We sell household goods online and need a robot vacuum cleaner for people in flats with tile, laminate or wood floors. They want daily dust and crumbs gone without an app or a dock: press one button, and plug it in afterwards. It must clean along skirtings, pass under furniture, turn back from furniture and stairs, and stop by itself when something jams. Damaged parcels and returns eat our margin. It has to survive the courier, and owners must be able to change what wears out.

We plan 30,000 a year at a shelf price of €99. The maker is an injection moulder with a hand-assembly line. Its toolroom allows at most two side actions per mould, and it has no plastics welding.

| Need | Target or limit |
|---|---|
| Width, brushes included | 310 mm at most |
| Height | 85 mm at most |
| Mass | 1.8 kg at most |
| Pack voltage, to suit our spares range | 14.4 V nominal |
| Average draw and run time | 13 W, 55 min |
| Recharge from our stock adapter (19 V, 0.6 A, plug 5.5 x 2.1 mm) | 5 h at most |
| Dust capacity | 0.2 l, 0.1 kg |
| Suction pressure | 0.5 kPa |
| Cleaning speed | 0.15 m/s at least |
| Door bars crossed | 3 mm high |
| Push on furniture before it is sensed | 3 N at most |
| Drop in its carton | 0.8 m, still works |
| Pack, brushes and filter | changed by the owner without tools |
| Cost ex works | €32 at most |

## Design

**What the floor and the parcel ask**

I size the drive at the mass limit: 1.8 kg weighs 17.7 N, so a drive wheel carries at most 8.8 N. The hardest moment is a 3 mm door bar. With a 63 mm wheel the lever is √(31.5² − 28.5²) = 13.4 mm, so each wheel needs 8.8 × 13.4 = 0.12 N m. The tyre slips at about 0.2 N m (8.8 N × 0.0315 m × 0.7), which is as much as the gears see unless the wheel jams.

The parcel is the other load. To hold everything inside to 50 g in a 0.8 m fall, springy padding must give 2 × 800/50 = 32 mm. A 270 g battery then pushes on its cover with about 132 N.

**Stacking fan and bin in 75 mm**

Hard floors let me leave out a roller brush, with its motor, gears and hair. Two side brushes sweep dirt inward, and a soft scraper behind a suction slot gathers it.

The fan could sit beside the dust bin. There are 126 mm between the wheel bays and the fan's scroll is 79 wide, which would leave a bin of only 47 mm. So the fan goes underneath. The scroll starts 13.2 mm above the floor, its grille ends at 35, the bin's floor above it lies at 37 with a foam gasket between, and the lid closes at 75. The bin lifts straight out.

The fan runs at 9,500 rpm with a 60 mm impeller. Its tip speed is 29.8 m/s, so the theoretical pressure is 1.2 × 29.8² = 1,070 Pa. I expect about half of that to remain. Air leaves through the battery bay and the slots in its cover.

For 14.4 V I can take four lithium cells or twelve Ni-MH. Lithium is lighter, but it needs a protection circuit and brings lithium shipping rules to every parcel and return. I take twelve AA Ni-MH cells of 1.1 Ah, in a pack 105 × 44 × 29.5 mm. I put it at 270 g, 20 more than with cells of 0.85 Ah. In front it would displace the main board, which I want there because the button's switch and the bumper's sensor can then sit on it without leads. So the pack goes to the rear. The price is balance: with the lighter cells and no weights I estimate the centre of mass only 9 mm ahead of the axle, and the nose could lift at a door bar. So two steel slugs of 59 g, sawn from 20 mm bar, are glued between the floor's ribs beside the caster, 113 mm ahead of the axle. The extra 20 g of the pack lie 70 mm behind it. That brings the centre of mass to (1.55 × 9 + 0.118 × 113 − 0.02 × 70)/1.69 = 15 mm. The robot would rear at about 4 m/s², and starts are ramped at 0.5. In the drop each slug pulls with 29 N, which puts up to 0.5 MPa on the edge of its glue if the parcel lands on its side. An elastic glue takes over 1.

**One wheel drive for both sides**

A motor lying across the robot would be 30.8 mm long before its terminals, in a bay 30 mm wide. It lies fore and aft instead and drives through a worm. The train is 28 × 56/16 = 98 to 1, which gives 60 rpm and 0.2 m/s. The motor's constant is 12 V / 995 rad/s = 0.012 N m/A. At its 0.9 A limit, with a third of the power getting through the worm train, the wheel would get 0.35 N m, so the tyre slips first. At 0.2 N m the axle gear's teeth carry 10 N, about 15 MPa on a 2.3 mm face in acetal. A jammed wheel at 0.35 N m brings 27 MPa until the controller cuts the motor. The PA6 pinion's 16 teeth are weaker, with 21 and 38 MPa. Moist PA6 yields at little over 40, so a jam test must show whether the face has to widen.

The wheel overhangs. Weight and tyre pull, 10.8 N together, put 10.8 × 35.7/17.3 = 22 N on the outer bronze bush, and the gear adds up to 9. The 3.94 mm steel axle bends at 33 MPa there.

The gear case has a hub on each side, so one module serves left and right, with one set of moulds. It swings on a pivot 48 mm behind the axle. A spring on its nose gives 2.9 N, or 2.9 × 68/48 = 4.1 N at the wheel. That is less than the body's weight there, so the robot rides on a firm upper stop, and a wheel can drop 4 mm to keep its grip. There are no encoders, which saves money; a jam shows in the motor's current.

Each side brush has its own small motor and a 32 to 1 spur train. The tips reach 140.6 mm to each side of the middle, 1.6 beyond the body, so they touch the skirting. The elastic hubs push onto a hexagon and pull off by hand.

**Touching furniture, stopping at stairs**

The bumper slides 4 mm on three lugs. Two springs of 0.19 N/mm, compressed 4 mm at rest, resist with 2 × 0.19 × 5.3 = 2 N when its flag breaks a light beam after 1.3 mm. One sensor serves the whole bumper. A hit at one side rocks it and moves the flag half as far, which still trips it. A rubber strip meets the furniture first.

Three infrared sensors look down, in front and at both sides. The front one leads the caster's contact by 37 mm while the roller trails. At the starting ramp of 0.5 m/s² a stop from 0.2 m/s would take 40 mm, so the controller brakes at 1 m/s² there, which takes 20 mm and presses the caster down. Just after reversing, the roller lies ahead and only 16 mm are left. The ramp keeps the robot slow there: after 25 mm it does 0.16 m/s and can stop in 13 mm. Whether the roller has swung round by then is to be tested.

**Materials and moulds**

At 30,000 a year nearly everything is moulded. Shells, bin and gear cases are ABS, the bin in a clear grade so that the owner sees the dust. Gears alternate between acetal and PA6, and the tyres are TPE. The worm is turned from brass. The worm wheel's slanted teeth would lock in a straight mould, so they are hobbed into a moulded rim. Most walls are 1.5 to 2.5 mm and drafted. No mould needs more than two side actions: the battery cover has one for each hook, the bin one pin at each hinge. Without welding, the cases close with thread-forming screws, which also lets a returned robot be opened.

The battery cover slides 3.5 mm to lock. Two tabs and two square hooks carry the pack, and the snaps only keep the cover from sliding. In the drop each carries about 33 N. In the hook's 3.9 × 2 mm stem that is 33 × 2/2.6 = 25 MPa of bending plus 4 of pull, against about 40 for ABS.

**Leads, assembly, service**

Motors, pack, switch, charging socket, weights, bushes, pins and screws are bought. The leads from wheels, fan, pack and charging socket run forward through clips under the bin. The main board's sockets lie along its edges. Plugs differ by job, so none fits a socket with another pin-out. While it is held down, the button cuts both motor supplies by itself, without the controller.

Gear cases, fan and brush drives are built first. The caster, scraper, springs and wheel modules go into the chassis from below; weights, fan, brush drives, sensors and board from above. Five screws close the top shell with its bin and lid. Then the bumper slides on, its rim is screwed up from below, and pack, cover and brushes follow. A wheel module comes out after one screw and one plug.

**Check against the brief**

Five changes asked for below aren't in the model yet: the higher bin, the thermistor, the rear cliff sensors, a rear contact sensor and stronger hooks. All of them must be in it before release.

- Width: met, 281 mm over the brushes and 278 over the body.
- Height: met, 75 mm, or 75.5 with the button at the top of its play; 84 and 84.5 with the higher bin.
- Mass: 1.69 kg by estimate, and the higher bin will add about 0.05; a complete sample must be weighed.
- Voltage: met, 14.4 V.
- Draw and run time: the time is met by estimate. At 0.9 A the cells give about a tenth less than their rating, so 0.85 Ah would last only 51 min at 13 W. With 1.1 Ah, 14.4 × 1.1 × 0.9 = 14.3 Wh last 66 min, or 61 if the faster fan adds its 1.1 W. There is little margin for ageing; to be tested.
- Recharge: met for time, 4.7 h at 0.3 A, which is 1.4 Ah for a pack of 1.1, but missed for safety. It is timed, not measured, which can overheat a pack that isn't empty. A thermistor in the bay, pressed against the pack, must end the charge, with the timer as backstop. Its seat and spring, its lead and a plug of its own have to be worked out.
- Dust: missed. The bin holds about 0.2 l brim-full, but only 0.1 l, or 0.05 kg at the brief's density, lies below the inlet's mouth. What it holds in use is to be tested. To bring 0.2 l below its mouth, the inlet must rise by 21 mm, at 4.8 cm³ each (113 × 48 mm, less the inlet itself), and bin, filter and lid by 9, which leaves the flap room to open. Top shell, bumper, hinges and button have to be redrawn to follow.
- Suction: not shown. I expect 535 Pa at 9,500 rpm, only 7% over the need, and the half that remains is a guess. At 9,000 it would be 480, just too little. The faster fan takes 6 × (9.5/9)³ = 7.1 W instead of 6. Whether it gets there, and the robot stays within 13 W, is to be tested; if not, impeller and scroll must be redrawn.
- Speed: met, 0.2 m/s.
- Door bars: the motors' torque suffices. With both wheels on the bar at once, 2 × 0.12 = 0.24 N m lift the nose. Without the weights only 17.7 × 0.009 = 0.16 N m would hold it down; with them it is 17.7 × 0.015 = 0.27. The estimated 15 mm must be checked on a sample, since 2 mm less would undo this. The lowest hard points, the scraper's screw heads, stand at 3.8 mm; the soft brush arms hang lower and must bend. To be tested. Higher bars will ground it.
- Push on furniture: 2 N plus friction in front, to be tested; missed in reverse, as told below.
- Jams: the controller reads the currents of wheels and brushes and is to stop the drives within a second; to be tested.
- Carton drop: to be tested; the hooks have little to spare. Their inner corners are sharp, and a notch factor of 1.4 already brings 29 MPa to the limit, so they need a radius and a thicker stem first. The padding has yet to be designed.
- Changes without tools: met for pack, brushes and filter, which lifts out by its handle. The scraper blade wears too; it comes off after five screws.
- Cost: not costed; parts, moulding and assembly must be priced against the €32 before release. The single bumper sensor, the shared wheel module, and the missing roller brush and encoders serve it.

Two weak spots remain. Nothing senses a stair behind the robot when it reverses, and the rear half has no bumper. Having no encoders, it backs up no longer than it has just driven forward. A tyre that slips can still carry it too far, so a cliff sensor behind each wheel must stop it. Their places in the rising underside, their leads and their sockets on the main board have to be worked out. Furniture behind the robot would feel up to 17.7 × 0.7 = 12 N before the tyres slip, not 3, so a contact sensor is needed there too.

design.py (build123d, millimetres) builds the pieces and their assembly, and ends with product, the parts list, where each made piece names the folder of its shop programs. Its other words: bodies: what moves as one, the first standing still; joins: how the copies of a body hold; joints: a tree, each at 0 in the pose drawn; stops: copies that meet at the end of a range; couples: gears, screws, belts and cables; followers: pushed along until they touch; rolls: how it runs on the floor; springs: their two ends; cables: drawn only; order: each copy with the way it comes from, and how far; show: about six seconds of the product at work; along: threaded on before the wire is fixed; bends: pressed aside as the other moves; limbs: a latch, tab or flap that bends as part of its piece; yearly: how many are made in a year; spec: the ratings, loads, sizes and flows of such a product; drives: what moves each axis; tools: tool points with their payload. Part 1 of 4:

FILE: design.py
"""Symbo robot vacuum cleaner. It stands on its wheels; the front is -y. Bearings are angles from the front toward +x."""

from functools import cache
from math import acos, atan2, cos, degrees, dist, hypot, pi, radians, sin, tan

from build123d import *


# Mouldings and screws
WALL, THIN, SHELL_WALL, RIB = 2, 1.6, 2.5, 1.4
DRAFT, FINE, SHUT = 1, 0.6, 3.5  # degrees: on walls, on ribs and bosses, and where the mould's halves shut on each other
COVE, ROOT, RIB_ROOT = 0.8, 0.5, 0.3  # inside radii: between walls, and at the roots of bosses and ribs
GATE_ROOM = 0.7  # between a trimmed gate and the next piece
PILOT, CLEAR, BOSS = 1.7, 2.5, 5  # for the 2.2 thread-forming screws
SHELL_PILOT, SHELL_CLEAR = 2.3, 3.2  # for the 2.9 screws
SIDES = (-1, 1)

# Body
HEIGHT, R_BODY = 75, 138
Z_UNDER, Z_FLOOR, Z_SEAM = 9, 11, 26
R_FLAT, BILGE, Z_BILGE = 116, (128, 13.6), 21  # the rear underside curves up to the rim
R_FLOOR, R_LEDGE, R_FRONT, Z_LEDGE = 115, 118, 123, 14  # the step behind the bumper
CORNER_Y, CORNER_SLOPE = -2.5, 0.4  # where the bumper's recess ends
R_STEP, Z_STEP, TOP_ROUND = 111.5, 72.2, 12  # top shell under the bumper's flange
PANEL_D, Z_PAD = 79, 7.5  # the round panel; it and the nozzle's pad stand proud
SHELL_SCREWS = [(-125.2, 12), (125.2, 12), (-64.3, -99), (64.3, -99), (0, 126.2)]
Z_TOWER, Z_RIBS, SHELL_RIBS = 48, 64, (45, 62, 130, 152, 168)
FLOOR_RIBS = [((21, -78), (47.5, -61.5), 22), ((20.5, -92), (45, -102), 22), ((47.5, -61.5), (45, -102), 22), ((47, -8), (47, 62), 30), ((59, 96), (98, 96), 21)]
FLOOR_LEADS = {"left wheel": (-58.5, 1), "battery": (-54, 1.3), "fan": (-41, 1), "jack": (54, 1), "right wheel": (58.5, 1)}  # x and the wires' diameter
CLIP_YS, Z_LEADS, Z_CLIP = (36, -24), 13.5, 16.2
WEIGHT_D, WEIGHT_L, WEIGHTS = 20, 24, [(s * 34.3, -85) for s in SIDES]  # between the floor's ribs; they hold the nose down at door bars

# Wheels and their modules; (u, v) run rearward and upward from the axle
AXLE_Y, WHEEL_D, WHEEL_W, TRACK = 28, 63, 15, 214
AXLE_Z = WHEEL_D / 2
BLOCKS, TREAD, RIM_D, RIM_KEYS = 22, 1, 56, 6
MODULE_X, DRUM_D, DRUM_W, HUB_D, HUB_END = 80, 45, 17, 9, 14.5
HOOD_Y, Z_HOOD, HOOD_HALF, HOOD_X, HOOD_R = 28.7, 35.1, 33.8, (96.7, 116.1), 2
COVER_W, COVER_Y, COVER_SCREW_Y, EAR_D = 33.2, (-3.5, 85), -7.5, 11.6
BAY_HALF, LEDGE_HALF, TRUNNION_END, LEAD_GAP = 15, 18.4, 16.4, (54, 62)  # the module's bay, and the gap in its wall for the motor's lead
AXLE_D, AXLE_ENDS, AXLE_GRIP = 4, (-13.5, 30.5), 8
JOURNAL_D, WHEEL_SEAT_D = 3.94, 3.75  # the wheel's seat, with its knurl, passes through the bush
MODULE_SOCKET = (45, -12.5)
BUSH_D, BUSH_L, BUSH_FACE, GEAR_FACE, GEAR_BACK = 6, 4, 6.65, 6.5, 4.2  # the axle gear clears the worm by 0.8
AXLE_M, AXLE_TEETH, PINION_TEETH, IDLER_ANGLE = 0.7, 56, 16, 59
WORM_M, WORM_TEETH, WORM_PITCH_D, WORM_L, WORM_NECK = 0.5, 28, 5.8, 11, 2.6
WORM_LEAD, WORM_D, WORM_ROOT, WORM_BORE = pi * WORM_M, WORM_PITCH_D + 2 * WORM_M, WORM_PITCH_D - 2.5 * WORM_M, 1.984  # a 5/64 inch drill
WORM_GAP, WORM_WHEEL_FACES = 0.33, (-2, 2.5)  # width of the groove at its root; ends of the wheel's teeth
IDLER_U, IDLER_V = (AXLE_M * (AXLE_TEETH + PINION_TEETH) / 2 * f(radians(IDLER_ANGLE)) for f in (cos, sin))
MOTOR_U, MOTOR_V = 22.6, IDLER_V - (WORM_M * WORM_TEETH + WORM_PITCH_D) / 2
WORM_U, IDLER_HOUSING, MOTOR_L = MOTOR_U - 2.3, 19.4, 30.8
PIVOT, SWING = (48, -5), 4.8  # the robot's weight holds each module on its upper stop, from which the wheel drops 4 mm
SPRING_SEAT, WHEEL_SPRING_D, WHEEL_SPRING_WIRE, Z_SPRING_TOP = (-20, 19), 8, 0.5, 68.3
BRIDGE_END = (19, 15.2)  # y of the rear edge of the bridge over the module's nose, at the floor and at the top
CASE_SCREWS, CASE_PEGS, CASE_LUG, CASE_BOSS = [(-23.6, -8.6), (29, -4.9), (45, 28.3)], [(-19.8, 15), (37, -4)], 2.5, 5.6

# Caster
CASTER_Y, CASTER_WELL_D, CASTER_D, CASTER_TRAIL, CASTER_ANGLE = -84.5, 41.4, 38, 10.5, -34
ROLLER_D, ROLLER_END_D, ROLLER_L, ROLLER_PIN_L = 15, 12.6, 15.6, 22
ROLLER_THROAT = 2.8  # between the stiff lips that keep the roller's 3 mm pin in
Z_CASTER_RIM, Z_CASTER_ROOF, Z_CASTER_BOSS, Z_STEM, STEM_D, STEM_L = 17.6, 24, 32, 16.5, 4, 18
STEM_GROOVE = (Z_CASTER_BOSS + 0.2 - Z_STEM, Z_CASTER_BOSS + 0.85 - Z_STEM)

# Side brushes
BRUSH_X, BRUSH_Y, BRUSH_ANGLES = 79.6, -69.5, {-1: 56, 1: 92.5}
BRUSH_HUB_D, BRUSH_WELL_D, ARMS, ARM_R, ARM_W, TUFT_R = 26, 30.4, 3, 23, 6, 61
TUFT_ROOT, TUFT_T, TUFT_Z, TUFT_RAKE = (17.5, 27), 2.4, 4.1, 10  # raked down from the arm's end, so that the floor bends the tips up by 3.8
DISH, DISH_R = (75.5, -66.5), 29.5
BRUSH_M, BRUSH_TEETH, BRUSH_IDLER_TEETH, BRUSH_PINION_TEETH = 0.5, 50, 64, 10
BRUSH_IDLER = BRUSH_M * (BRUSH_TEETH + BRUSH_PINION_TEETH) / 2
BRUSH_MOTOR = BRUSH_IDLER + BRUSH_M * (BRUSH_IDLER_TEETH + BRUSH_PINION_TEETH) / 2
BRUSH_SPLAY, BRUSH_LUGS = 8, [(-17.9, 0), (34, -16.2), (34, 16.2)]
Z_BRUSH_CASE, Z_BRUSH_LID, BRUSH_MOTOR_SCREW = 16.2, 28, 8.5
SPIGOT_AF, SHAFT_AF, Z_SPIGOT, Z_BEAD = 8, 4.5, 7, 7.9
SOCKET_AF, BEAD_AF = SPIGOT_AF - 0.2, SPIGOT_AF + 0.2

# Nozzle and scraper
NOZZLE_Y, NOZZLE_L, NOZZLE_W, Z_NOZZLE = -35, 62.4, 10.2, 6
SCRAPER_SCREWS = [(-49, -33), (-27.1, -21.2), (0, -21.2), (27.1, -21.2), (49, -33)]
STRIP_HALF = [(35, -27.5, 8), (47, -38), (59, -38, 1.5), (59, -34.5, 2), (41, -17, 15)]
Z_STRIP, Z_STRIP_SEAT, LIP_SLIT_X = 4.2, 5.6, 30.5

# Fan
FAN_Y, IMPELLER_D, BLADES, BELL_D = 31, 60, 9, 28
VOLUTE_R, VOLUTE_STEP, OUTLET_X, OUTLET_Y = 31.75, 1.25, (14, 40.5), 40.4
Z_SCROLL, Z_FAN_COVER, Z_BELL, Z_GRILLE, INLET_D = 13.2, 31, 27, 35, 40
FAN_LUGS, FAN_MOTOR_SCREWS, FAN_LEAD = [(-27.8, 27.8), (-29.6, -29.6), (31.4, -31.4)], 9, (-14.7, 0)

# Bin
BIN_HALF, BIN_Y, SUMP_Y, BIN_R, BIN_WALL = 58, (-45, 55), -13, 8, 1.5
Z_SUMP, Z_BIN, Z_BIN_RIM, Z_BIN_COVER, Z_CHIMNEY, Z_GRIP = 18.2, 37, 68, 69, 48, 54
GRIP_Y, FILTER_Y, FILTER_T, FILTER_LEAD, SEAL_T = -19, 15.1, 2.8, 0.4, 1
FILTER_HALF = [(BIN_HALF - BIN_WALL - 0.75, 0, 1), (BIN_HALF - BIN_WALL - 0.2, Z_BIN_COVER - Z_BIN - BIN_WALL - GATE_ROOM, 1)]  # in (x, z) about the bin's floor
SEAL_HALF = [(x + 0.45, z + over, r) for (x, z, r), over in zip(FILTER_HALF, (-0.25, GATE_ROOM + 0.25))]  # its edge is squeezed against bin and cover
FLEECE_T, PLEAT_LEGS, PLEAT_PITCH, PLEAT_DEEP, PLEAT_Z = 0.5, 35, 3, 12, (4.2, 26.4)  # 100 cm2 of fleece
PLEAT_HALF, COLLAR_WALL = ((PLEAT_LEGS - 1) * PLEAT_PITCH + FLEECE_T) / 2, 1.3
BIN_HINGE_X, BIN_HINGE_Y, KNUCKLE_R, KNUCKLE_HALF, BIN_PIN_L, BIN_OPEN = 38, BIN_Y[1] + 4.5, 2.6, 3.4, 12, 110
BIN_PIN_HOLES = (1.95, 2.2)  # tight in the bin, free in the cover
LATCH_Y, LATCH_T, LATCH_HALF, Z_CATCH, LATCH_BITE, LATCH_PRESS = BIN_Y[0] - 3, 1.3, 8, 51, 0.75, 4.5  # the cover's one latch; degrees that a thumb bends it
CATCH_Y, BIN_SKIRT_Y = LATCH_Y - LATCH_T - 0.45, (-2, 34)
FLAP_L, FLAP_W, FLAP_T, FLAP_ROOT, FLAP_OPEN = 62, 13, 0.3, 4.4, 60
BIN_GASKET_T, FAN_GASKET_T = 1.5, 3  # soft polyurethane foam, squeezed by a third

# Battery and its cover
HATCH_HALF, HATCH_Y, HATCH_R = 57.8, 70.6, 5
VENT_PITCH, VENT_W, VENT_Y, VENT_END_R, OUTER_VENT_X = 5.65, 2, 77.2, 131, 35.8
MOP_X, MOP_W, MOP_Y = 28.9, 5, (80.4, 85.2, 102.3)
HATCH_TAB_X, HATCH_SLIDE, HOOK_HALF, HOOK_Y, Z_HOOK = 47, 3.5, 2, 126, 18.8  # the cover hangs on two tabs and two square hooks, and slides rearward off them
DETENT_Y, DETENT_LEAD, DETENT_BITE, DETENT_RAMP, Z_DETENT = 89, 1.4, 0.6, 35, (21.5, 25)
PACK, PACK_Y, PACK_Z = (105, 44, 29.5), 98.4, 18  # twelve AA cells of the largest IEC size, 14.5 x 50.5, with 1 for tabs and sleeve and an end cap of 3
PACK_KEY = 2.5  # a groove off the middle of the end cap lets the pack go in one way only
Z_BAY_ROOF, CONTACT_YS, CONTACT_SCREW_X, Z_CONTACT = 47.7, (84, 94), 4.5 - PACK[0] / 2, 55.5
CONTACT_T, CONTACT_W, CONTACT_R = 0.4, 6, 0.8
CONTACT_LEGS, CONTACT_BENDS, CONTACT_HOLE = (13, 22, 7), (96, -46), 6.5  # foot, leaf, lead-in

# Bumper
R_BUMPER, R_RIM, Z_RIM, Z_BUMPER, STROKE = 139, (127.5, 136.8), 13, 17, 4
BUMPER_END = -STROKE - 0.4
BUMPER_WALL, R_FLANGE, STRIP_T, STRIP_Z, STRIP_SPAN = 2, 116.5, 1, (27, 37), 168
R_STRIP, RIM_FLAT = R_BUMPER - 0.2, R_BUMPER - BUMPER_WALL - GATE_ROOM
RIM_SCREWS, RIM_SCREW_R, Z_RIM_BOSS = (-79, -30, 30, 79), 133.3, 20
LUGS = {-68.5: 16, 0: 12.4, 68.5: 16}  # bearing: width
POST_R, POST_BEARING = 132, 67.6
BUMPER_SPRING_X, BUMPER_SPRING_Y, BUMPER_SPRING_D, BUMPER_SPRING_WIRE = 22, (-131, -104), 5, 0.4  # the free spring lies steady in its trough
Z_BUMPER_SPRING, Z_FLAG, FLAG_SLOT, Z_SHELF, ROOF_DRAFT = 23, 44, 4, 32, 3  # bosses and ribs end at the shelf

# Cliff sensors
CLIFF_R, CLIFF_BEARINGS, CLIFF_POCKET, CLIFF_W = 111.3, (-78.5, 0, 78.5), (-0.8, 9.8), 6.8
CLIFF_EYE, CLIFF_LAMP, CLIFF_SCREW, CLIFF_LEAD, Z_CLIFF, LEAD_PITCH = 1.4, 6.6, -6.3, (4, -6.2), 19, 2.54

# Lid and button
LID_R, LID_Y, Z_LID, LID_OPEN = 90, -72, HEIGHT - SHELL_WALL, 100
HINGE_X, HINGE_Y, HINGE_Z, HINGE_HALF, TRUNNION_D, Z_FORK = 38, -84, 70.5, 10.5, 3.5, 68.65
FORK_SCREWS, FORK_T, FORK_SEAT = [(s * (HINGE_HALF + 6.2), -1) for s in SIDES], 3.4, 5
HINGE_FOOT, HINGE_RIBS, MAGNET_Y, Z_MAGNET = 31, 5, 76, 69.7
SCOOP, SCOOP_Y, Z_SCOOP = (40, 24), LID_R + 5, Z_LID - 8
BUTTON_Y, BUTTON_D, BUTTON_STEM, BUTTON_SCREW_X, Z_GUIDE, GUIDE_T = -97, 16, 6, 14.5, 67.7, 2.2
BUTTON_PLAY, BUTTON_FLANGE, SWITCH_TRAVEL = 0.5, 1.3, 0.25  # the button rests on the switch, with play under the shell

# Boards
PCB = 1.6
Z_MAIN, MAIN_HALF, MAIN_Y, MAIN_R, OPTO_Y = 38, 52, -57, 119, -115.5  # the bumper's flag breaks the beam after 1.3 mm
OPTO_PINS = [(s * 5, t * 1.27) for s in SIDES for t in SIDES]
MAIN_SCREWS = [(-47.5, -61.5), (47.5, -61.5), (-45, -102), (45, -102)]
PLUG_PITCH = {"PH": 2, "XH": 2.5, "ZH": 1.5}  # JST's series
PLUG_HIGH = {"PH": 8, "XH": 9.8, "ZH": 5.6}  # above the board, plugged in
HEADER = {"PH": (1.95, 1.7, 2.8, 6), "XH": (2.45, 2.35, 3.4, 7), "ZH": (1.5, 1.3, 2.2, 4.5)}  # from the pins to its end, front and back; height
HEADER_PIN = {"PH": (0.5, 0.75), "XH": (0.64, 1), "ZH": (0.5, 0.73)}  # pin, hole
PLUG_KINDS = {"Two-way": ("PH", 2), "Three-way": ("PH", 3), "XH two-way": ("XH", 2), "XH three-way": ("XH", 3), "ZH two-way": ("ZH", 2), "ZH three-way": ("ZH", 3)}
SOCKETS = {  # x, y, turn, kind; only leads with the same job and pin-out share a kind
    "left wheel": (-38, -61.5, 0, "Two-way"), "battery": (-28, -61.5, 0, "XH two-way"), "fan": (-18, -61.5, 0, "ZH three-way"), "jack": (28, -61.5, 0, "XH three-way"),
    "right wheel": (38, -61.5, 0, "Two-way"), "left brush": (-47.5, -72, 90, "ZH two-way"), "right brush": (47.5, -72, 90, "ZH two-way"),
    "front cliff": (18, -61.5, 0, "Three-way"), "left cliff": (-47.5, -89, 90, "Three-way"), "right cliff": (47.5, -89, -90, "Three-way"),
}
JACK_R, JACK_BEARING, JACK_SCREWS, JACK_LEAD = 134.3, 142, [(-9.3, 4.5), (9.3, 4.5)], (-9.3, 12.2)
Z_SWITCH, SWITCH_HIGH, SWITCH_PINS, WIRE_PITCH, JACK_WIRE_PITCH = Z_MAIN + PCB, 5, (6.5, 4.5), 3.6, 4.2
DC_SOCKET_PIN = 2.0  # centre pin
DC_SOCKET_MOUTH = 6.4  # opening for the plug
DC_SOCKET_WIDE = 9  # body width
DC_SOCKET_HIGH = 11  # height of the front block
DC_SOCKET_BLOCK = 3.5  # length of the front block
DC_SOCKET_LEN = 14.5  # body length
DC_SOCKET_FRONT = 13.7  # from the origin to the front face
DC_SOCKET_AXIS = 6.5  # the plug's axis above the board
DC_SOCKET_DEEP = 9.5  # depth that the plug enters
DC_SOCKET_SLEEVE = 6  # from the origin forward to the sleeve's terminal
DC_SOCKET_SIDE = [4.7, 3]  # the switch's terminal: sideways, forward
DC_SOCKET_TAB = [2.4, 0.4, 3.5]  # terminals: width, thickness, length below the board

ADD, CUT, KEEP, ASIDE = Mode.ADD, Mode.SUBTRACT, Mode.INTERSECT, Mode.PRIVATE
ARC = "arc"


# ---------------------------------------------------------------- sketches and features

def polar(r, angle, centre=(0, 0)):
    return centre[0] + r * cos(radians(angle)), centre[1] + r * sin(radians(angle))


def bearing(r, angle, z=0):
    """A frame at that radius and bearing: x runs round the body, y points inward."""
    return Location((*polar(r, angle - 90), z), (0, 0, angle))


def rect(x0, x1, y0, y1, r=0):
    with BuildSketch() as sketch:
        with Locations(((x0 + x1) / 2, (y0 + y1) / 2)):
            RectangleRounded(abs(x1 - x0), abs(y1 - y0), r) if r else Rectangle(abs(x1 - x0), abs(y1 - y0))
    return sketch.sketch


def disc(d, *centres):
    with BuildSketch() as sketch:
        with Locations(*(centres or [(0, 0)])):
            Circle(d / 2)
    return sketch.sketch


def oval(length, width, centre=(0, 0), angle=0):
    with BuildSketch() as sketch:
        with Locations(centre):
            SlotOverall(length, width, rotation=angle)
    return sketch.sketch


def hexagon(across_flats):
    with BuildSketch() as sketch:
        RegularPolygon(across_flats / 2, 6, major_radius=False)
    return sketch.sketch


def outline(*points):
    """A closed outline: (x, y) is a corner, (x, y, r) a rounded corner, (x, y, ARC) a point on an arc between its neighbours."""
    if sum(a[0] * b[1] - a[1] * b[0] for a, b in zip(points, points[1:] + points[:1])) < 0:
        points = points[::-1]
    edges = [Edge.make_three_point_arc(before[:2], here[:2], after[:2]) if ARC in here else Edge.make_line(here[:2], after[:2])
             for before, here, after in zip(points[-1:] + points[:-1], points, points[1:] + points[:1]) if ARC not in after]
    with BuildSketch() as sketch:
        add(Face(Wire(edges)))
        for x, y, r in (p for p in points if len(p) == 3 and ARC not in p):
            fillet(sketch.vertices().sort_by_distance((x, y, 0))[0], r)
    return sketch.sketch


def symmetric(half):
    """An outline from its points on the +x side."""
    return outline(*half, *[(-x, *rest) for x, *rest in reversed(half)])


def teeth(module, count, shift=0.0, thinned=0.06):
    """A 20 degree involute gear with a tooth on +x."""
    pressure, pitch = radians(20), module * count / 2
    base, root = pitch * cos(pressure), pitch - module * (1.25 - shift)
    tip = pitch + module * (shift + (1 if count > 12 else 0.85))
    start = max(base, root)

    def half(r):
        roll = acos(base / max(r, base))
        return degrees((pi / 2 + 2 * shift * tan(pressure) - thinned / module) / count + tan(pressure) - pressure - tan(roll) + roll)

    flank = [(root,)] * (root < base - 0.02) + [(start,), ((start + tip) / 2, ARC), (tip,)]
    return outline(*[(*polar(r, 360 * k / count + way * half(r)), *kind) for k in range(count) for way in (-1, 1) for r, *kind in flank[::-way]])


def feature(solids, mode):
    if mode is not ASIDE:
        add(solids, mode=mode)
    return solids


def drawn(sketch, z0, z1, mode=ADD, draft=DRAFT, r=0):
    """Extrudes the sketch from z0 to z1, up or down, narrowing by the draft; r rounds the edge at z1."""
    solids = [extrude(face, abs(z1 - z0), taper=draft, mode=ASIDE).solid() for face in sketch.faces()]
    if r:
        solids = [s.fillet(r, s.faces().sort_by(Axis.Z)[-1].edges()) for s in solids]
    return feature([(s if z1 > z0 else s.mirror(Plane.XY)).translate((0, 0, z0)) for s in solids], mode)


def plate(sketch, z0, z1, mode=ADD):
    """Extrudes the sketch straight, for what is thin or must fit."""
    return feature([extrude(Plane.XY.offset(min(z0, z1)) * face, abs(z1 - z0), mode=ASIDE).solid() for face in sketch.faces()], mode)


def across(sketch, x0, x1, mode=ADD):
    """Extrudes a sketch in (y, z) along x."""
    return feature([extrude(Plane.YZ.offset(min(x0, x1)) * face, abs(x1 - x0), mode=ASIDE).solid() for face in sketch.faces()], mode)


def along(sketch, y0, y1, mode=ADD):
    """Extrudes a sketch in (x, z) along y."""
    return feature([extrude(Plane.XZ.offset(-max(y0, y1)) * face, abs(y1 - y0), mode=ASIDE).solid() for face in sketch.faces()], mode)


def turned(sketch, mode=ADD):
    """Revolves a sketch in (r, z) about z; the seam lies to the rear."""
    return feature(revolve(Plane.YZ * sketch, Axis.Z, mode=ASIDE).solids(), mode)


def inside_corners(part):
    """The edges along which two faces meet in a notch."""
    sides = {}
    for face in part.faces():
        for edge in face.edges():
            sides.setdefault(edge, []).append((face.normal_at(edge @ 0.5), edge % 0.5))
    return ShapeList(edge for edge, ((first, ahead), *others) in sides.items() if others and first.cross(others[0][0]).dot(ahead) < -0.7)


def cove(builder, r, where=lambda middle: True):
    """Rounds the inside corners that the piece has so far, or those whose middle passes the test."""
    fillet([edge for edge in inside_corners(builder.part) if where(edge @ 0.5)], r)


def blend(r):
    """Rounds the seams that the last feature made with the piece."""
    fillet(edges(Select.NEW), r)


def pilots(places, z, depth, d=PILOT):
    """Screw holes from z, upward or, with a negative depth, downward: straight where the screw grips, drafted beyond."""
    grip = max(-4.5 * d, min(depth, 4.5 * d))
    plate(disc(d, *places), z, z + grip, CUT)
    if depth != grip:
        drawn(disc(d, *places), z + grip, z + depth, CUT, FINE)


def bosses(places, z0, z1, depth, d=BOSS, pilot=PILOT, root=0):
    """Screw bosses from z0 to z1, cored to that depth; root is the radius at their feet."""
    drawn(disc(d + 2 * abs(z1 - z0) * tan(radians(FINE)), *places), z0, z1, draft=FINE)
    if root:
        blend(root)
    if depth:
        pilots(places, z1, depth if z0 > z1 else -depth, pilot)


def rib(start, end, z0, z1, mode=ADD):
    length, heading = dist(start, end), degrees(atan2(end[1] - start[1], end[0] - start[0]))
    return drawn(oval(length + RIB, RIB, polar(length / 2, heading, start), heading), z0, z1, mode, FINE)[0]


def spots(frames, places):
    """The places (x, y) of each frame, in the product."""
    return [tuple((frame * Pos(*place)).position)[:2] for frame in frames for place in places]


BRUSH_FRAMES = [Location((s * BRUSH_X, BRUSH_Y, 0), (0, 0, 90 - s * BRUSH_SPLAY)) for s in SIDES]
CLIFF_FRAMES = [bearing(CLIFF_R, a) for a in CLIFF_BEARINGS]
MODULES = [Pos(s * MODULE_X, 0) for s in SIDES]
HINGES = [Pos(s * HINGE_X, HINGE_Y) for s in SIDES]
BIN_HINGES = [Pos(s * BIN_HINGE_X, BIN_HINGE_Y, Z_BIN_RIM) for s in SIDES]
FAN_FRAME, JACK_FRAME = Pos(0, FAN_Y), bearing(JACK_R, JACK_BEARING)
RIM_SCREW_SPOTS = [polar(RIM_SCREW_R, a - 90) for a in RIM_SCREWS]
POSTS = [polar(POST_R, s * POST_BEARING - 90) for s in SIDES]
MODULE_SOCKET_FRAME = Plane((*MODULE_SOCKET, 0), x_dir=(0, 0, 1), z_dir=(-1, 0, 0)).location
PIVOT_Y, PIVOT_Z = AXLE_Y + PIVOT[0], AXLE_Z + PIVOT[1]
SPRING_Y, Z_SPRING, Z_DECK = AXLE_Y + SPRING_SEAT[0], AXLE_Z + SPRING_SEAT[1], Z_LID - WALL


def front(shift=0.0):
    """The bumper's part of the plan, its slanted ends moved rearward by shift."""
    return symmetric([(x, CORNER_Y - CORNER_SLOPE * (R_BODY - x) + shift) for x in (100, 155)] + [(155, -155)])


# ---------------------------------------------------------------- chassis

def underside(lift=0.0):
    """The line of the underside from the axis to the rim."""
    return [(0, Z_UNDER + lift), (R_FLAT, Z_UNDER + lift), (BILGE[0], BILGE[1] + lift, ARC), (R_BODY - 0.1, Z_BILGE + lift)]


def below(lift):
    """All that lies under the underside, raised by lift."""
    return outline(*underside(lift), (R_BODY + 6, Z_BILGE + lift), (R_BODY + 6, 0), (0, 0))


def hatch(gap=0.0):
    return rect(-HATCH_HALF - gap, HATCH_HALF + gap, HATCH_Y - min(gap, 0.2), 160, HATCH_R + gap)


def pad(lift):
    """The ramped pad round the nozzle."""
    sections = [Plane.XY.offset(z + lift) * rect(-60 - out, 60 + out, -39 - out, -16 + out, 3 + out) for z, out in ((Z_PAD, 0), (Z_UNDER + 0.1, 7))]
    return loft(sections, ruled=True, mode=ASIDE)


@cache
def front_step(inside):
    """What the step behind the bumper takes from the dish: its outside, or its inside a wall further in."""
    t = WALL * inside
    with BuildPart() as step:
        turned(outline((R_FLOOR - 0.6 - t / 2, Z_UNDER - 1 + t), (R_LEDGE - t / 2, Z_LEDGE + t, t + COVE), (R_FRONT - t, Z_LEDGE + t, *[t * 0.6] * inside), (R_FRONT + 0.2 - t, Z_SEAM),
                       (R_FRONT + 0.2 - t, 80), (150, 80), (150, Z_UNDER - 1 + t)))
        drawn(front(0.3 + 1.1 * t), 5, 80, KEEP, FINE)
    return step.part


@cache
def chassis_hull(top):
    """The outside of the chassis, carried on up to top."""
    with BuildPart() as hull:
        turned(outline(*underside(), (R_BODY, Z_SEAM), *[(R_BODY, top)] * (top > Z_SEAM), (0, top)))
        add(front_step(False), mode=CUT)
        add(pad(0))
        drawn(disc(PANEL_D + 0.6, (0, FAN_Y)), Z_UNDER + 0.1, Z_PAD, draft=20)
        with Locations(*MODULES):  # level seats for the wheel covers, and the pockets of their tabs
            drawn(rect(-18.6, 18.6, 60, COVER_Y[1] + 2), 19, Z_UNDER)
            drawn(rect(-10, 10, 80, COVER_Y[1] + 4.4), 19, Z_UNDER)
        with Locations(*[(s * DISH[0], DISH[1]) for s in SIDES]):
            turned(outline((0, 5), (DISH_R, 5), (DISH_R, Z_UNDER - 0.05), (13, Z_UNDER + 3), (0, Z_UNDER + 3)), CUT)
    return hull.part


@cache
def chassis_room():
    with BuildPart() as room:
        turned(outline((0, Z_FLOOR), (R_FLAT - 0.3, Z_FLOOR, 12), (BILGE[0] - 1, BILGE[1] + 1.7, ARC), (R_BODY - WALL - 0.1, Z_BILGE + 1.1, 2), (R_BODY - WALL, Z_SEAM), (0, Z_SEAM)))
        add(front_step(True), mode=CUT)
        fillet([edge for edge in room.edges(Select.NEW) if edge.center().Z < Z_SEAM - 0.1], COVE)
        add(pad(WALL))
        drawn(disc(PANEL_D - 3, (0, FAN_Y)), Z_FLOOR + 0.1, Z_PAD + WALL, draft=20, r=COVE)
        with Locations(*[(s * DISH[0], DISH[1]) for s in SIDES]):
            turned(outline((0, 5), (DISH_R + 0.5, 5), (DISH_R + 0.5, Z_FLOOR - 0.05), (13.5, Z_FLOOR + 3), (0, Z_FLOOR + 3)), CUT)
    return room.part


@cache
def hood(side, t):
    """The vault over a wheel: its room, or with t its outside."""
    r, centre, low = HOOD_HALF - 0.5 + t, (HOOD_Y, Z_HOOD), Z_UNDER - 1
    half = r / cos(radians(DRAFT)) + (Z_HOOD - low) * tan(radians(DRAFT))
    with BuildPart() as vault:
        across(outline((HOOD_Y - half, low), (HOOD_Y + half, low), polar(r, DRAFT, centre), (*polar(r, 90, centre), ARC), polar(r, 180 - DRAFT, centre)), side * 90, side * 125)
        drawn(rect(side * (HOOD_X[0] - t), side * (HOOD_X[1] + t), -20, 80), low, 75, KEEP, FINE)
        for end, radius in ((0, COVE), (-1, HOOD_R)):
            fillet(vault.faces().sort_by(Axis((0, 0, 0), (side, 0, 0)))[end].edges().filter_by(lambda edge: edge.center().Z > low + 1), radius + t)
    return vault.part


@cache
def bridge(t):
    """Over a module's nose: the upper stop, and the funnel that seats the spring. Its room, or with t its outside"""
    (foot, top), low = BRIDGE_END, Z_FLOOR - 1
    with BuildPart() as span:
        drawn(rect(-BAY_HALF - t, BAY_HALF + t, COVER_Y[0] + 1.7 - t, foot + 6, 1 + t), low + t / 2, Z_SPRING + t, draft=FINE, r=COVE + t)
        across(outline((foot, low), (top, Z_SPRING + WALL), (foot + 7, Z_SPRING + WALL), (foot + 7, low)), -MODULE_X, MODULE_X, CUT)
        drawn(disc(WHEEL_SPRING_D + 3.1 + 1.7 * t, (0, SPRING_Y)), Z_SPRING + t / 2, Z_SPRING_TOP + min(t, THIN), draft=4, r=t * 0.8)
        if t:
            blend(0.3)
    return span.part


def wire_clip(y, *leads):
    """A comb across the floor; the two wires of each lead are pushed past the lips of its slot"""
    xs = [FLOOR_LEADS[name][0] for name in leads]
    with BuildPart() as comb:
        drawn(rect(min(xs) - 2, max(xs) + 2, y - RIB / 2, y + RIB / 2), Z_PAD + 1, Z_CLIP, draft=FINE)
        for x, d in (FLOOR_LEADS[name] for name in leads):
            half = [(d / 2 + 0.1, Z_LEADS - 1.7), (d / 2 + 0.1, Z_LEADS + 1.3), (d / 2 - 0.1, Z_LEADS + 1.9), (d / 2 + 0.25, Z_CLIP)]
            along(Pos(x, 0) * symmetric(half), y - RIB, y + RIB, CUT)
    return comb.part


def detent(side, tip, back, y):
    """The plan of a ridge with two ramps, from its tip to its back."""
    half = 0.25 + abs(tip - back) / tan(radians(DETENT_RAMP))
    return outline((side * tip, y - 0.25), (side * tip, y + 0.25), (side * back, y + half), (side * back, y - half))


def battery_bay(t):
    """The battery's bay, or with t its outside. Its front wall leans, since the mould's halves shut on each other in the fan's window there."""
    low, top, half = Z_FLOOR - 0.5, Z_BAY_ROOF + t, HATCH_HALF + 0.45 + t
    with BuildPart() as bay:
        drawn(rect(-half, half, HATCH_Y - 5, 121 + t), low, top, draft=FINE)
        across(outline((HATCH_Y + THIN - t, low), (HATCH_Y + THIN - t + (60 - low) * tan(radians(SHUT)), 60), (0, 60), (0, low)), -70, 70, CUT)
        fillet(bay.edges().filter_by(lambda edge: low + 1 < edge.center().Z < top - 1), HATCH_R + 0.45 + t)
        fillet(bay.faces().sort_by(Axis.Z)[-1].edges(), COVE + t)
    return bay.part


@cache
def hatch_skin(low, high, gap):
    """The layer of the underside between two lifts, over the battery cover's plan."""
    with BuildPart() as skin:
        turned(below(high))
        turned(below(low), CUT)
        plate(hatch(gap), 0, Z_SEAM, KEEP)
    return skin.part


@cache
def battery_room():
    """The battery's bay, with the ribs that place the pack"""
    with BuildPart() as room:
        add(battery_bay(0))
        for x in (-36, 0):
            drawn(rect(x - 0.8, x + 0.8, HATCH_Y, PACK_Y - PACK[1] / 2 - 0.1), Z_BAY_ROOF + 1, PACK_Z + 2, CUT, FINE)
            fillet(room.edges(Select.NEW), ROOT)
        for tip, root, y in ((PACK[0] / 2 + 0.2, 62, PACK_Y), (1.7 - PACK[0] / 2, -62, PACK_Y + PACK_KEY)):
            drawn(rect(tip, root, y - 0.8, y + 0.8), Z_BAY_ROOF + 1, PACK_Z + 2, CUT, FINE)
            fillet(room.edges(Select.NEW), 0.4)
        for s in SIDES:  # the cover's detents click past these
            drawn(detent(s, HATCH_HALF - DETENT_BITE - 0.45, HATCH_HALF + 1.5, DETENT_Y), Z_BAY_ROOF + 1, Z_DETENT[0], CUT, FINE)
    return room.part


def arch(y, width, z0, z1):
    """A slot in (y, z) that is open downward, with a round end about z1."""
    foot = width / 2 / cos(radians(SHUT)) + (z1 - z0) * tan(radians(SHUT))
    return outline((y - foot, z0), (y + foot, z0), polar(width / 2, SHUT, (y, z1)), (y, z1 + width / 2, ARC), polar(width / 2, 180 - SHUT, (y, z1)))


def wedge(side, x0, x1, z0, z1, drafts):
    """What lies between two faces that stand at x0 and x1 on that side and lean toward each other, from z0 up to z1."""
    first, second = ((z1 - z0) * tan(radians(draft)) for draft in drafts)
    return along(outline((side * x0, z0), (side * x1, z0), (side * (x1 - second), z1), (side * (x0 + first), z1)), 0, 100, ASIDE)[0]


def tab_window(side):
    """The opening in the bay's front wall for a tab of the battery cover"""
    return drawn(rect(side * HATCH_TAB_X - 4.5, side * HATCH_TAB_X + 4.5, HATCH_Y - 0.2, HATCH_Y + 3), Z_FLOOR - 0.5, Z_FLOOR + 2.6, ASIDE, SHUT)[0]


@cache
def chassis_pockets():
    """All that is sunk into the chassis from below."""
    with BuildPart() as pockets:
        for s in SIDES:
            add(hood(s, 0))
            add(across(arch(AXLE_Y + 0.3, 6.4, Z_FLOOR - 1, AXLE_Z + 1), s * 92, s * 99, ASIDE)[0] & wedge(s, 92.8, 98, Z_UNDER, 40, (SHUT, 0)))  # the axle passes here
        with Locations(*MODULES):
            plate(rect(-COVER_W / 2 - 0.2, COVER_W / 2 + 0.2, COVER_Y[0] - 0.2, COVER_Y[1] + 0.2), Z_UNDER - 1, Z_FLOOR)
            plate(oval(20, EAR_D + 0.4, (0, COVER_SCREW_Y + 4), 90) & rect(-9, 9, -20, -1.5), Z_UNDER - 1, Z_FLOOR + 1.2)
            add(bridge(0))
            for s in SIDES:  # blind notches for the module's trunnions
                add(across(arch(PIVOT_Y, 4.2, Z_FLOOR - 1, PIVOT_Z), s * 12, s * 18, ASIDE)[0] & wedge(s, BAY_HALF - 1.2, COVER_W / 2 + 0.2, Z_FLOOR - 1, 30, (SHUT, 0.5)))
        add(hatch_skin(-1, WALL, 0.45))
        add(battery_room())
        lean = (Z_FAN_COVER - Z_FLOOR) * tan(radians(SHUT)) / 2
        drawn(rect(OUTLET_X[0] - lean, OUTLET_X[1] + lean, HATCH_Y - 0.2, HATCH_Y + 6), Z_FLOOR - 0.5, Z_FAN_COVER, draft=SHUT)  # the fan blows into the bay
        for s in SIDES:
            add(tab_window(s))
        drawn(disc(CASTER_WELL_D, (0, CASTER_Y)), Z_UNDER - 1, Z_CASTER_ROOF, r=COVE)
        drawn(disc(BRUSH_WELL_D, *spots(BRUSH_FRAMES, [(0, 0)])), Z_UNDER - 1, Z_LEDGE + 0.1)
        with Locations(*BRUSH_FRAMES):  # a collar round each hub keeps hair out
            plate(disc(BRUSH_WELL_D - 2) - disc(BRUSH_HUB_D + 0.2), Z_LEDGE - 1.7, Z_LEDGE + 0.1, CUT)
        drawn(disc(6.9, *SHELL_SCREWS), Z_UNDER - 1, Z_TOWER - WALL, draft=FINE, r=0.3)
        with Locations(*CLIFF_FRAMES):
            drawn(rect(CLIFF_POCKET[0] - 0.1, CLIFF_POCKET[1] + 0.1, -CLIFF_W / 2 - 0.1, CLIFF_W / 2 + 0.1, 1.2), Z_UNDER - 1, Z_CLIFF - THIN, draft=FINE)
    return pockets.part


@cache
def chassis_notches():
    """All that is cut into the chassis from above"""
    with BuildPart() as notches:
        for s in SIDES:
            x = s * BUMPER_SPRING_X
            drawn(rect(x - 3.1, x + 3.1, -R_FRONT - 1, -R_LEDGE + 1), Z_SEAM, Z_BUMPER_SPRING - 2.7, draft=SHUT)
            drawn(rect(s * MODULE_X - 8.4, s * MODULE_X + 8.4, COVER_Y[1] + 0.2, COVER_Y[1] + 2.8), Z_SEAM, Z_FLOOR, draft=0)
            plate(rect(s * HATCH_TAB_X - 4.3, s * HATCH_TAB_X + 4.3, HATCH_Y - 4, HATCH_Y + 0.2), Z_FLOOR, Z_FLOOR + 2.6)
            add(tab_window(s), mode=CUT)
            drawn(rect(s * MOP_X - HOOK_HALF - 1.3, s * MOP_X + HOOK_HALF + 1.3, HOOK_Y - 0.8, HOOK_Y + HATCH_SLIDE + 2.9), Z_SEAM, Z_LEDGE, draft=SHUT)
    return notches.part


def module_opening():
    """Cuts the way for a wheel module, about its middle plane; its sides lean like the hood beside it."""
    along(symmetric([(BAY_HALF + rise * tan(radians(FINE)), Z_UNDER - 1 + rise) for rise in (0, 35)]), COVER_Y[0] + 1.7, COVER_Y[1] + 0.2, CUT)


def module_bay(side):
    """Round a wheel module: the ledge over its cover, the walls and the bridge"""
    with BuildPart() as bay:
        plate(rect(-LEDGE_HALF, LEDGE_HALF, COVER_Y[0] - 1.8, COVER_Y[1] + 1.8), Z_FLOOR - 0.5, Z_FLOOR + THIN)
        for s, y0, y1, top in ((-side, SPRING_Y, LEAD_GAP[0], 40), (-side, LEAD_GAP[1], COVER_Y[1], 40), (side, 58, COVER_Y[1], 33)):
            drawn(rect(s * (BAY_HALF - 1), s * (BAY_HALF + WALL), y0, y1), Z_FLOOR, top, draft=FINE)
        module_opening()
        add(bridge(WALL))
        cove(bay, COVE, lambda middle: abs(middle.X) > BAY_HALF + THIN or middle.Y < COVER_Y[0])
        for s in SIDES:  # these close the notches of the trunnions
            drawn(rect(s * (BAY_HALF + 0.5), s * (LEDGE_HALF - 0.3), PIVOT_Y - 4.8, PIVOT_Y + 4.8, 1), Z_FLOOR, PIVOT_Z + 2.1 + THIN, draft=FINE)
    return Pos(side * MODULE_X, 0) * bay.part


def make_chassis():
    with BuildPart() as chassis:
        plate(disc(2 * R_BODY + 20), 0, Z_SEAM)
        add(chassis_room(), mode=CUT)

        # wheel hoods, battery bay, wells and towers
        add([hood(s, 1.7) for s in SIDES])
        blend(COVE)
        add(battery_bay(THIN))
        blend(COVE)
        drawn(disc(CASTER_WELL_D + 3.4, (0, CASTER_Y)), Z_FLOOR - 0.5, Z_CASTER_ROOF + 1.8, r=COVE + 1.8)
        blend(COVE)
        drawn(disc(8, (0, CASTER_Y)), Z_CASTER_ROOF + 1, Z_CASTER_BOSS)
        blend(COVE)
        with Locations(*SHELL_SCREWS):
            turned(outline((0, Z_FLOOR - 0.5), (4.7, Z_FLOOR - 0.5), (4.28, Z_TOWER + 1.2), (0, Z_TOWER + 1.2)))
        fillet(edges(Select.NEW).filter_by(lambda edge: edge.center().Y < HATCH_Y), ROOT)
        drawn(disc(BRUSH_WELL_D + 3.2, *spots(BRUSH_FRAMES, [(0, 0)])), Z_FLOOR + 0.5, Z_LEDGE + 1.9)
        with Locations(*CLIFF_FRAMES):
            drawn(rect(CLIFF_POCKET[0] - 1.5, CLIFF_POCKET[1] + 1.5, -CLIFF_W / 2 - 1.5, CLIFF_W / 2 + 1.5, 2), Z_FLOOR - 0.5, Z_CLIFF)
        fillet(edges(Select.NEW).filter_by(lambda edge: edge.center().Y > CASTER_Y), ROOT)

        # the main board's bosses, and ribs
        bosses(MAIN_SCREWS, Z_FLOOR - 0.5, Z_MAIN, 0, d=4.6, root=ROOT)
        for (x0, y0), (x1, y1), top in FLOOR_RIBS:
            add([rib((s * x0, y0), (s * x1, y1), Z_FLOOR - 0.5, top, ASIDE) for s in SIDES])
            fillet(edges(Select.NEW).filter_by(lambda edge: edge.center().Z < top - 0.1), RIB_ROOT)
        pilots(MAIN_SCREWS, Z_MAIN, -18)

        # bays of the modules
        with Locations(*MODULES):
            plate(disc(EAR_D + 3.6, (0, COVER_SCREW_Y)), Z_FLOOR - 0.5, Z_FLOOR + 2.8)
            module_opening()
        add([module_bay(s) for s in SIDES])

        # screw bosses
        bosses([(0, BUTTON_Y)], Z_CASTER_ROOF + 1, Z_MAIN, 0, d=2.6, root=ROOT)  # bears the board under the switch
        bosses(SCRAPER_SCREWS, Z_PAD + 1, Z_LEDGE, 0, root=ROOT)
        bosses(spots(MODULES, [(0, COVER_SCREW_Y)]), Z_FLOOR + 2, Z_FLOOR + 8, 0, root=ROOT)
        bosses(spots([FAN_FRAME], FAN_LUGS), Z_PAD + 1, Z_FAN_COVER - THIN, 16, d=4.6, root=ROOT)
        bosses(spots(BRUSH_FRAMES, BRUSH_LUGS), Z_UNDER + 0.5, Z_BRUSH_LID - THIN, 10, d=4.6)
        bosses(spots(CLIFF_FRAMES, [(CLIFF_SCREW, 0)]), Z_FLOOR - 0.5, Z_CLIFF, 7, root=ROOT)
        bosses(spots([JACK_FRAME], JACK_SCREWS), Z_LEDGE, Z_SEAM, 7)
        bosses([(CONTACT_SCREW_X, y) for y in CONTACT_YS], Z_BAY_ROOF + 1, Z_CONTACT, 7, root=ROOT)

        # troughs of the bumper's springs
        with Locations(*[(s * BUMPER_SPRING_X, 0) for s in SIDES]):
            end = BUMPER_SPRING_Y[1]
            drawn(symmetric([(4.3, end + 1.5), (4.3, -R_FRONT + 3.2), (2.8, -R_FRONT + 3.2), (2.8, end - 0.1)]), Z_FLOOR - 0.5, Z_SEAM, draft=FINE)
            drawn(rect(-0.7, 0.7, -R_FRONT + 2.8, end + 0.5), Z_FLOOR - 0.5, Z_BUMPER_SPRING - 2.7, draft=FINE)

        # seat of the battery cover
        add(hatch_skin(1, 3.8, 2.2) & Pos(0, 135, 0) * Box(140, 36, 80, mode=ASIDE))
        plate(rect(-HATCH_HALF, HATCH_HALF, HATCH_Y - 1.8, HATCH_Y + 3), Z_FLOOR - 0.5, Z_FLOOR + 2)
        for s in SIDES:  # level ledges for the cover's hooks
            drawn(rect(s * MOP_X - HOOK_HALF - 0.3, s * MOP_X + HOOK_HALF + 0.3, HOOK_Y - 4, HOOK_Y), Z_LEDGE, Z_HOOK)
        add([wire_clip(y, *leads) for y in CLIP_YS for leads in (("left wheel", "battery"), ("jack", "right wheel"))] + [wire_clip(CLIP_YS[1], "fan")])
        add(chassis_hull(HEIGHT), mode=KEEP)

        # lugs that carry the bumper, with the lips that show in the gap
        for angle, width in LUGS.items():
            with Locations(bearing(R_FRONT, angle)):
                plate(rect(-width / 2, width / 2, 1.2, -12 if angle else -9.8), Z_SEAM - WALL, Z_SEAM)
                drawn(rect(-width / 2, width / 2, -2.6, -4), Z_SEAM - WALL, 18)
        for x, y in POSTS:
            plate(oval(3.3 + STROKE - 0.3, 3.3, (x, y + STROKE / 2), 90), Z_SEAM - WALL, Z_SEAM, CUT)

        add(chassis_pockets(), mode=CUT)
        add(chassis_notches(), mode=CUT)
        plate(oval(NOZZLE_L + 4.6, NOZZLE_W + 3.6, (0, NOZZLE_Y)), Z_PAD - 1, Z_FLOOR + 1, CUT)
        plate(disc(12.4, *spots(BRUSH_FRAMES, [(0, 0)])), Z_LEDGE, Z_LEDGE + 3, CUT)
        plate(disc(STEM_D + 0.2, (0, CASTER_Y)), Z_CASTER_ROOF - 1, Z_CASTER_BOSS, CUT)
        plate(disc(SHELL_CLEAR, *SHELL_SCREWS), Z_TOWER - 3, Z_TOWER, CUT)
        plate(disc(6.3, *SHELL_SCREWS), Z_TOWER, Z_TOWER + 2, CUT)
        plate(disc(PILOT, *SCRAPER_SCREWS), Z_PAD, Z_LEDGE, CUT)
        plate(disc(PILOT, *spots(MODULES, [(0, COVER_SCREW_Y)])), Z_FLOOR, Z_FLOOR + 8, CUT)
        with Locations(*CLIFF_FRAMES):
            plate(rect(*CLIFF_POCKET, -CLIFF_W / 2, CLIFF_W / 2, 1.1), Z_CLIFF - THIN, Z_CLIFF, CUT)
            plate(rect(CLIFF_LAMP - 2.1, CLIFF_LAMP + 2.1, -6, 5.2), Z_CLIFF - THIN, Z_CLIFF + 0.1, CUT)
        for y in CONTACT_YS:
            plate(rect(CONTACT_SCREW_X - 9.4, CONTACT_SCREW_X - 3.5, y - 3.6, y + 3.6), Z_BAY_ROOF - 0.1, Z_BAY_ROOF + THIN, CUT)
    return chassis.part


def dropped(u, v):
    """Where a point of the module lies, in (y, z), when its wheel hangs."""
    u, v = u - PIVOT[0], v - PIVOT[1]
    return polar(dist((u, v), (0, 0)), degrees(atan2(v, u)) + SWING, (PIVOT_Y, PIVOT_Z))


def make_wheel_cover():
    """About the module's middle plane."""
    (stop_y, stop_z), (near, far) = dropped(*CASE_SCREWS[0]), (AXLE_Y - 15.6, AXLE_Y + 14.9)
    window = outline((near, Z_UNDER), (far, Z_UNDER), (far, Z_UNDER + 0.9), (far + 1.1, Z_FLOOR), (near - 1.1, Z_FLOOR), (near, Z_UNDER + 0.9))
    with BuildPart() as cover:
        plate(rect(-COVER_W / 2, COVER_W / 2, *COVER_Y), Z_UNDER, Z_FLOOR)
        drawn(oval(20, EAR_D, (0, COVER_SCREW_Y + 4.2), 90) & rect(-9, 9, -20, -1.7), Z_UNDER, Z_FLOOR + 1.2)
        plate(rect(-8, 8, COVER_Y[1] - 3, COVER_Y[1]), Z_FLOOR, Z_FLOOR + 1.7)
        plate(rect(-8, 8, COVER_Y[1] - 3, COVER_Y[1] + 2.4), Z_FLOOR + 0.1, Z_FLOOR + 1.7)  # tab
        across(window, -DRUM_W / 2 - 0.4, DRUM_W / 2 + 0.4, CUT)
        drawn(rect(-10, 10, stop_y - 0.7, stop_y + 0.7), Z_FLOOR, stop_z - CASE_BOSS / 2, draft=FINE)  # lower stop, close to the screw
        for s in SIDES:
            drawn(rect(s * 11.1, s * 14.6, AXLE_Y - 4.9, AXLE_Y + 4.1), Z_UNDER, Z_FLOOR, CUT, 3)
            for x, half in ((10.2, 9.4), (15.6, 10.6)):  # skids beside the hubs
                across(outline((AXLE_Y - 0.4 - half, Z_UNDER), (AXLE_Y - 0.4, Z_UNDER - 2.4, ARC), (AXLE_Y - 0.4 + half, Z_UNDER)), s * (x - 0.75), s * (x + 0.75))
            drawn(rect(s * 9.4, s * 10.7, COVER_Y[0] + 3, COVER_Y[1] - 2), Z_FLOOR, Z_FLOOR + 4.5, draft=FINE)  # stiffens it past the window
            drawn(rect(s * 12, s * 13.8, PIVOT_Y - 4, PIVOT_Y + 4), Z_FLOOR, PIVOT_Z - 3.6, draft=FINE)  # holds the trunnion in
        drawn(disc(7, (0, COVER_SCREW_Y)), Z_UNDER, Z_FLOOR - 0.2, CUT, 20)
        plate(disc(CLEAR, (0, COVER_SCREW_Y)), Z_UNDER, Z_FLOOR + 2, CUT)
    return cover.part

def vents():
    xs = [k * VENT_PITCH for k in range(-4, 5)] + [s * (OUTER_VENT_X + k * VENT_PITCH) for s in SIDES for k in range(4)]
    ends = [(VENT_END_R**2 - x * x) ** 0.5 for x in xs]
    return Sketch() + [oval(end - VENT_Y, VENT_W, (x, (end + VENT_Y) / 2), 90) for x, end in zip(xs, ends)]


@cache
def hatch_hook(x):
    """A square hook at the rear of the battery cover"""
    under = Z_HOOK + 0.1
    with BuildPart() as hook:
        across(outline((HOOK_Y, Z_LEDGE), (HOOK_Y + 2, Z_LEDGE), (HOOK_Y + 1.9, under + 1.8), (HOOK_Y - 2.8, under + 1.8), (HOOK_Y - 2.8, under + 0.5), (HOOK_Y - 2, under), (HOOK_Y, under)), x - 3, x + 3)
        drawn(rect(x - HOOK_HALF, x + HOOK_HALF, HOOK_Y - 4, HOOK_Y + 4), Z_LEDGE, Z_SEAM, KEEP, FINE)
        turned(below(WALL / 2), CUT)
    return hook.part


def make_battery_cover():
    arm_y, arm_x = DETENT_Y - DETENT_LEAD, HATCH_HALF - 0.9
    with BuildPart() as cover:
        add(hatch_skin(0, WALL, 0))
        add([hatch_hook(s * MOP_X) for s in SIDES])
        plate(disc(2 * R_BODY - 0.4), 0, Z_SEAM, KEEP)
        plate(rect(-HATCH_TAB_X - 3, HATCH_TAB_X + 3, HATCH_Y + 2.4, HATCH_Y + 3.7), Z_FLOOR, Z_FLOOR + 2.6)  # leads the pack's weight to the tabs
        for s in SIDES:
            x = s * MOP_X
            plate(rect(x - MOP_W / 2 - 1.3, x + MOP_W / 2 + 1.3, MOP_Y[0] - 1.3, MOP_Y[2] + 1.3), Z_FLOOR - 0.5, Z_FLOOR + 1.6)
            plate(oval(MOP_Y[2] - MOP_Y[1] + 4, MOP_W, (x, (MOP_Y[1] + MOP_Y[2]) / 2 - 2), 90), Z_UNDER, Z_FLOOR + 0.2, CUT)
            plate(rect(x - MOP_W / 2, x + MOP_W / 2, *MOP_Y[:2]), Z_UNDER, Z_FLOOR + 2, CUT)
            for k in range(4):  # thumb grip
                plate(rect(s * 33.7, s * 44, 71.8 + 1.25 * k, 72.4 + 1.25 * k), Z_UNDER - 0.3, Z_UNDER)
            plate(rect(s * HATCH_TAB_X - 4, s * HATCH_TAB_X + 4, HATCH_Y, HATCH_Y + 3), Z_FLOOR, Z_FLOOR + 1.7)
            plate(rect(s * HATCH_TAB_X - 4, s * HATCH_TAB_X + 4, HATCH_Y - 2.6, HATCH_Y + 3), Z_FLOOR + 0.1, Z_FLOOR + 1.7)  # tab
            for t in SIDES:  # the pack lies on these rails, in line with the hook
                drawn(rect(x + t * 3.4, x + t * 4.7, HATCH_Y + 3, PACK_Y + 18.5), Z_FLOOR - 0.05, PACK_Z - 0.1, draft=FINE)
            arm = rect(s * (arm_x - RIB), s * arm_x, arm_y - 3, arm_y + 3) + detent(s, HATCH_HALF - 0.05, arm_x - 0.2, arm_y)
            drawn(arm, Z_FLOOR, Z_DETENT[1], draft=FINE)  # keeps the cover from sliding under 6 N
        plate(symmetric([(2.8, HATCH_Y + 2.2), (0.2, HATCH_Y + 5.2)]), Z_UNDER, Z_UNDER + 0.3, CUT)  # arrow, pointing rearward
        plate(vents(), Z_UNDER - 1, Z_SEAM, CUT)
    return cover.part


def make_clamp_strip():
    with BuildPart() as strip:
        drawn(symmetric(STRIP_HALF), Z_PAD - 0.7, Z_STRIP, draft=3)
        plate(disc(4.2, *SCRAPER_SCREWS), Z_PAD - 0.7, Z_PAD)  # spacers that set the squeeze on the blade
        plate(disc(4.6, *SCRAPER_SCREWS), Z_STRIP, Z_STRIP_SEAT, CUT)
        plate(disc(2.3, *SCRAPER_SCREWS), Z_STRIP, Z_PAD, CUT)
    return strip.part


def make_scraper_blade():
    lip = [(34.3, -29.3, 6.2), (45.7, -39.3), (46.9, -38.05), (34.95, -27.55, 7.9)]
    with BuildPart() as blade:
        plate(symmetric(lip[:2] + STRIP_HALF[1:]), Z_PAD - 0.8, Z_PAD)  # foot
        drawn(symmetric(lip), Z_PAD - 0.8, 0.3, draft=2)
        plate(disc(4.5, *SCRAPER_SCREWS), Z_STRIP, Z_PAD, CUT)
        for s in SIDES:  # slits part the straight lip from its wings; 1 wide
            drawn(rect(s * LIP_SLIT_X - 0.6, s * LIP_SLIT_X + 0.6, NOZZLE_Y, SCRAPER_SCREWS[2][1]), 0, Z_STRIP, CUT)
    return blade.part


# ---------------------------------------------------------------- top shell, lid and button

def lid_plan(gap=0.0):
    r, y = LID_R + gap, LID_Y - 2.75 * gap
    x = (r * r - y * y) ** 0.5
    return outline((-x, y, 12), (x, y, 12), (0, r, ARC))


def bin_plan(out=0.0, rear=BIN_Y[1]):
    return rect(-BIN_HALF - out, BIN_HALF + out, BIN_Y[0] - out, rear + out, BIN_R + out)


def bin_body(out, under, top, r, step_r):
    """The bin's stepped shape, larger by out at the sides and by under at the floors, up to top; r rounds its floors, step_r the corner of its step."""
    lean = lambda z: out + (z - Z_BIN_RIM) * tan(radians(DRAFT))
    floor, sump = Z_BIN - under, Z_SUMP - under
    with BuildPart() as body:
        drawn(bin_plan(lean(top)), top, sump - 1)
        across(outline((-70, sump), (SUMP_Y + lean(sump), sump, r + 1), (SUMP_Y + lean(floor), floor, step_r), (70, floor), (70, 0), (-70, 0)), -70, 70, CUT)
        fillet(body.edges(Select.NEW), r)
    return body.part


@cache
def bin_well(t):
    """The bin's well, or with t its outside."""
    top, r = Z_LID if t else HEIGHT, COVE + t
    with BuildPart() as well:
        add(bin_body(0.5 + t, t, top, r, COVE + THIN - t))
        drawn(bin_plan(2.3 + t), top, Z_BIN_RIM - 3 - t, r=r)
        drawn(rect(-74 - t, 74 + t, GRIP_Y - 12 - t, GRIP_Y + 12 + t, 5 + t), top, Z_GRIP - t, r=r)  # finger grooves
        drawn(rect(-BIN_HALF - 4.1 - t, BIN_HALF + 4.1 + t, GRIP_Y, BIN_SKIRT_Y[1] + 2 + t, 1.5 + t), top, Z_BIN_RIM - 5.5 - t, r=r)  # room for the cover's skirts, latch and hinges
        drawn(rect(-LATCH_HALF - 5 - t, LATCH_HALF + 5 + t, LATCH_Y - 5.2 - t, GRIP_Y, 1.5 + t), top, Z_CATCH - 4 - t, r=r)
        for x in (s * BIN_HINGE_X for s in SIDES):
            drawn(rect(x - 7.2 - t, x + 7.2 + t, FAN_Y, BIN_HINGE_Y + 5.4 + t, 1.5 + t), top, Z_BIN_RIM - 9 - t, r=r)
    return well.part


def scoop(t, top, mode):
    """The hollow in which a fingertip gets under the lid's edge, larger by t."""
    out = t - (HEIGHT - top) * tan(radians(10))
    drawn(oval(SCOOP[0] + 2 * out, SCOOP[1] + 2 * out, (0, SCOOP_Y)), top, Z_SCOOP - t, mode, 10, COVE + t)


@cache
def shell_body(inside):
    """The top shell's outside, or its room a wall further in."""
    t = SHELL_WALL * inside
    with BuildPart() as step:
        turned(outline((R_FRONT + 0.2 - t, Z_SEAM - 1), (R_FRONT - 0.6 - t, Z_STEP - t, *[t / 2] * inside), (R_STEP - t, Z_STEP - t), (R_STEP - t, 80), (150, 80), (150, Z_SEAM - 1)))
        drawn(front(0.7 + 1.1 * t), 81, Z_SEAM - 2, KEEP, FINE)
    return shell_dome(t, step.part)


def shell_dome(t, step):
    with BuildPart() as dome:
        turned(outline((0, Z_SEAM), (R_BODY - t, Z_SEAM), (R_BODY - 0.9 - t, HEIGHT - t, TOP_ROUND - t), (0, HEIGHT - t)))
        add(step, mode=CUT)
        if t:
            fillet([edge for edge in dome.edges(Select.NEW) if edge.center().Z > Z_SEAM + 1], t / 2)
    return dome.part


@cache
def shell_recesses():
    """All that is sunk into the top shell from above."""
    wide = FLAG_SLOT / 2 + (HEIGHT - Z_FLAG) * tan(radians(SHUT))
    with BuildPart() as recesses:
        plate(lid_plan(0.4), Z_LID, HEIGHT)
        add(bin_well(0))
        drawn(disc(INLET_D + 8.5, (0, FAN_Y - 1)) + disc(INLET_D + 8.5, (0, FAN_Y)) & bin_plan(-0.4), Z_BIN + 1, Z_BIN - THIN, draft=SHUT)  # the fan's gasket passes here
        scoop(0, HEIGHT, ADD)
        drawn(disc(10.4, (0, MAGNET_Y)), Z_LID, Z_MAGNET - 0.2)
        drawn(rect(-wide, wide, -R_FRONT - 3, -R_FLANGE - 1.3), HEIGHT, Z_FLAG - 1, draft=SHUT)  # the bumper's flag passes here
    return recesses.part


@cache
def shell_notches():
    """Room in the front wall for the chassis's two towers."""
    with BuildPart() as notches:
        with Locations(*[Location((x, y, 0), (0, 0, degrees(atan2(y, x)))) for x, y in SHELL_SCREWS[2:4]]):
            drawn(rect(-3, 6.6, -6.2, 6.2), Z_SEAM, Z_TOWER + 1.5, draft=SHUT)
    return notches.part
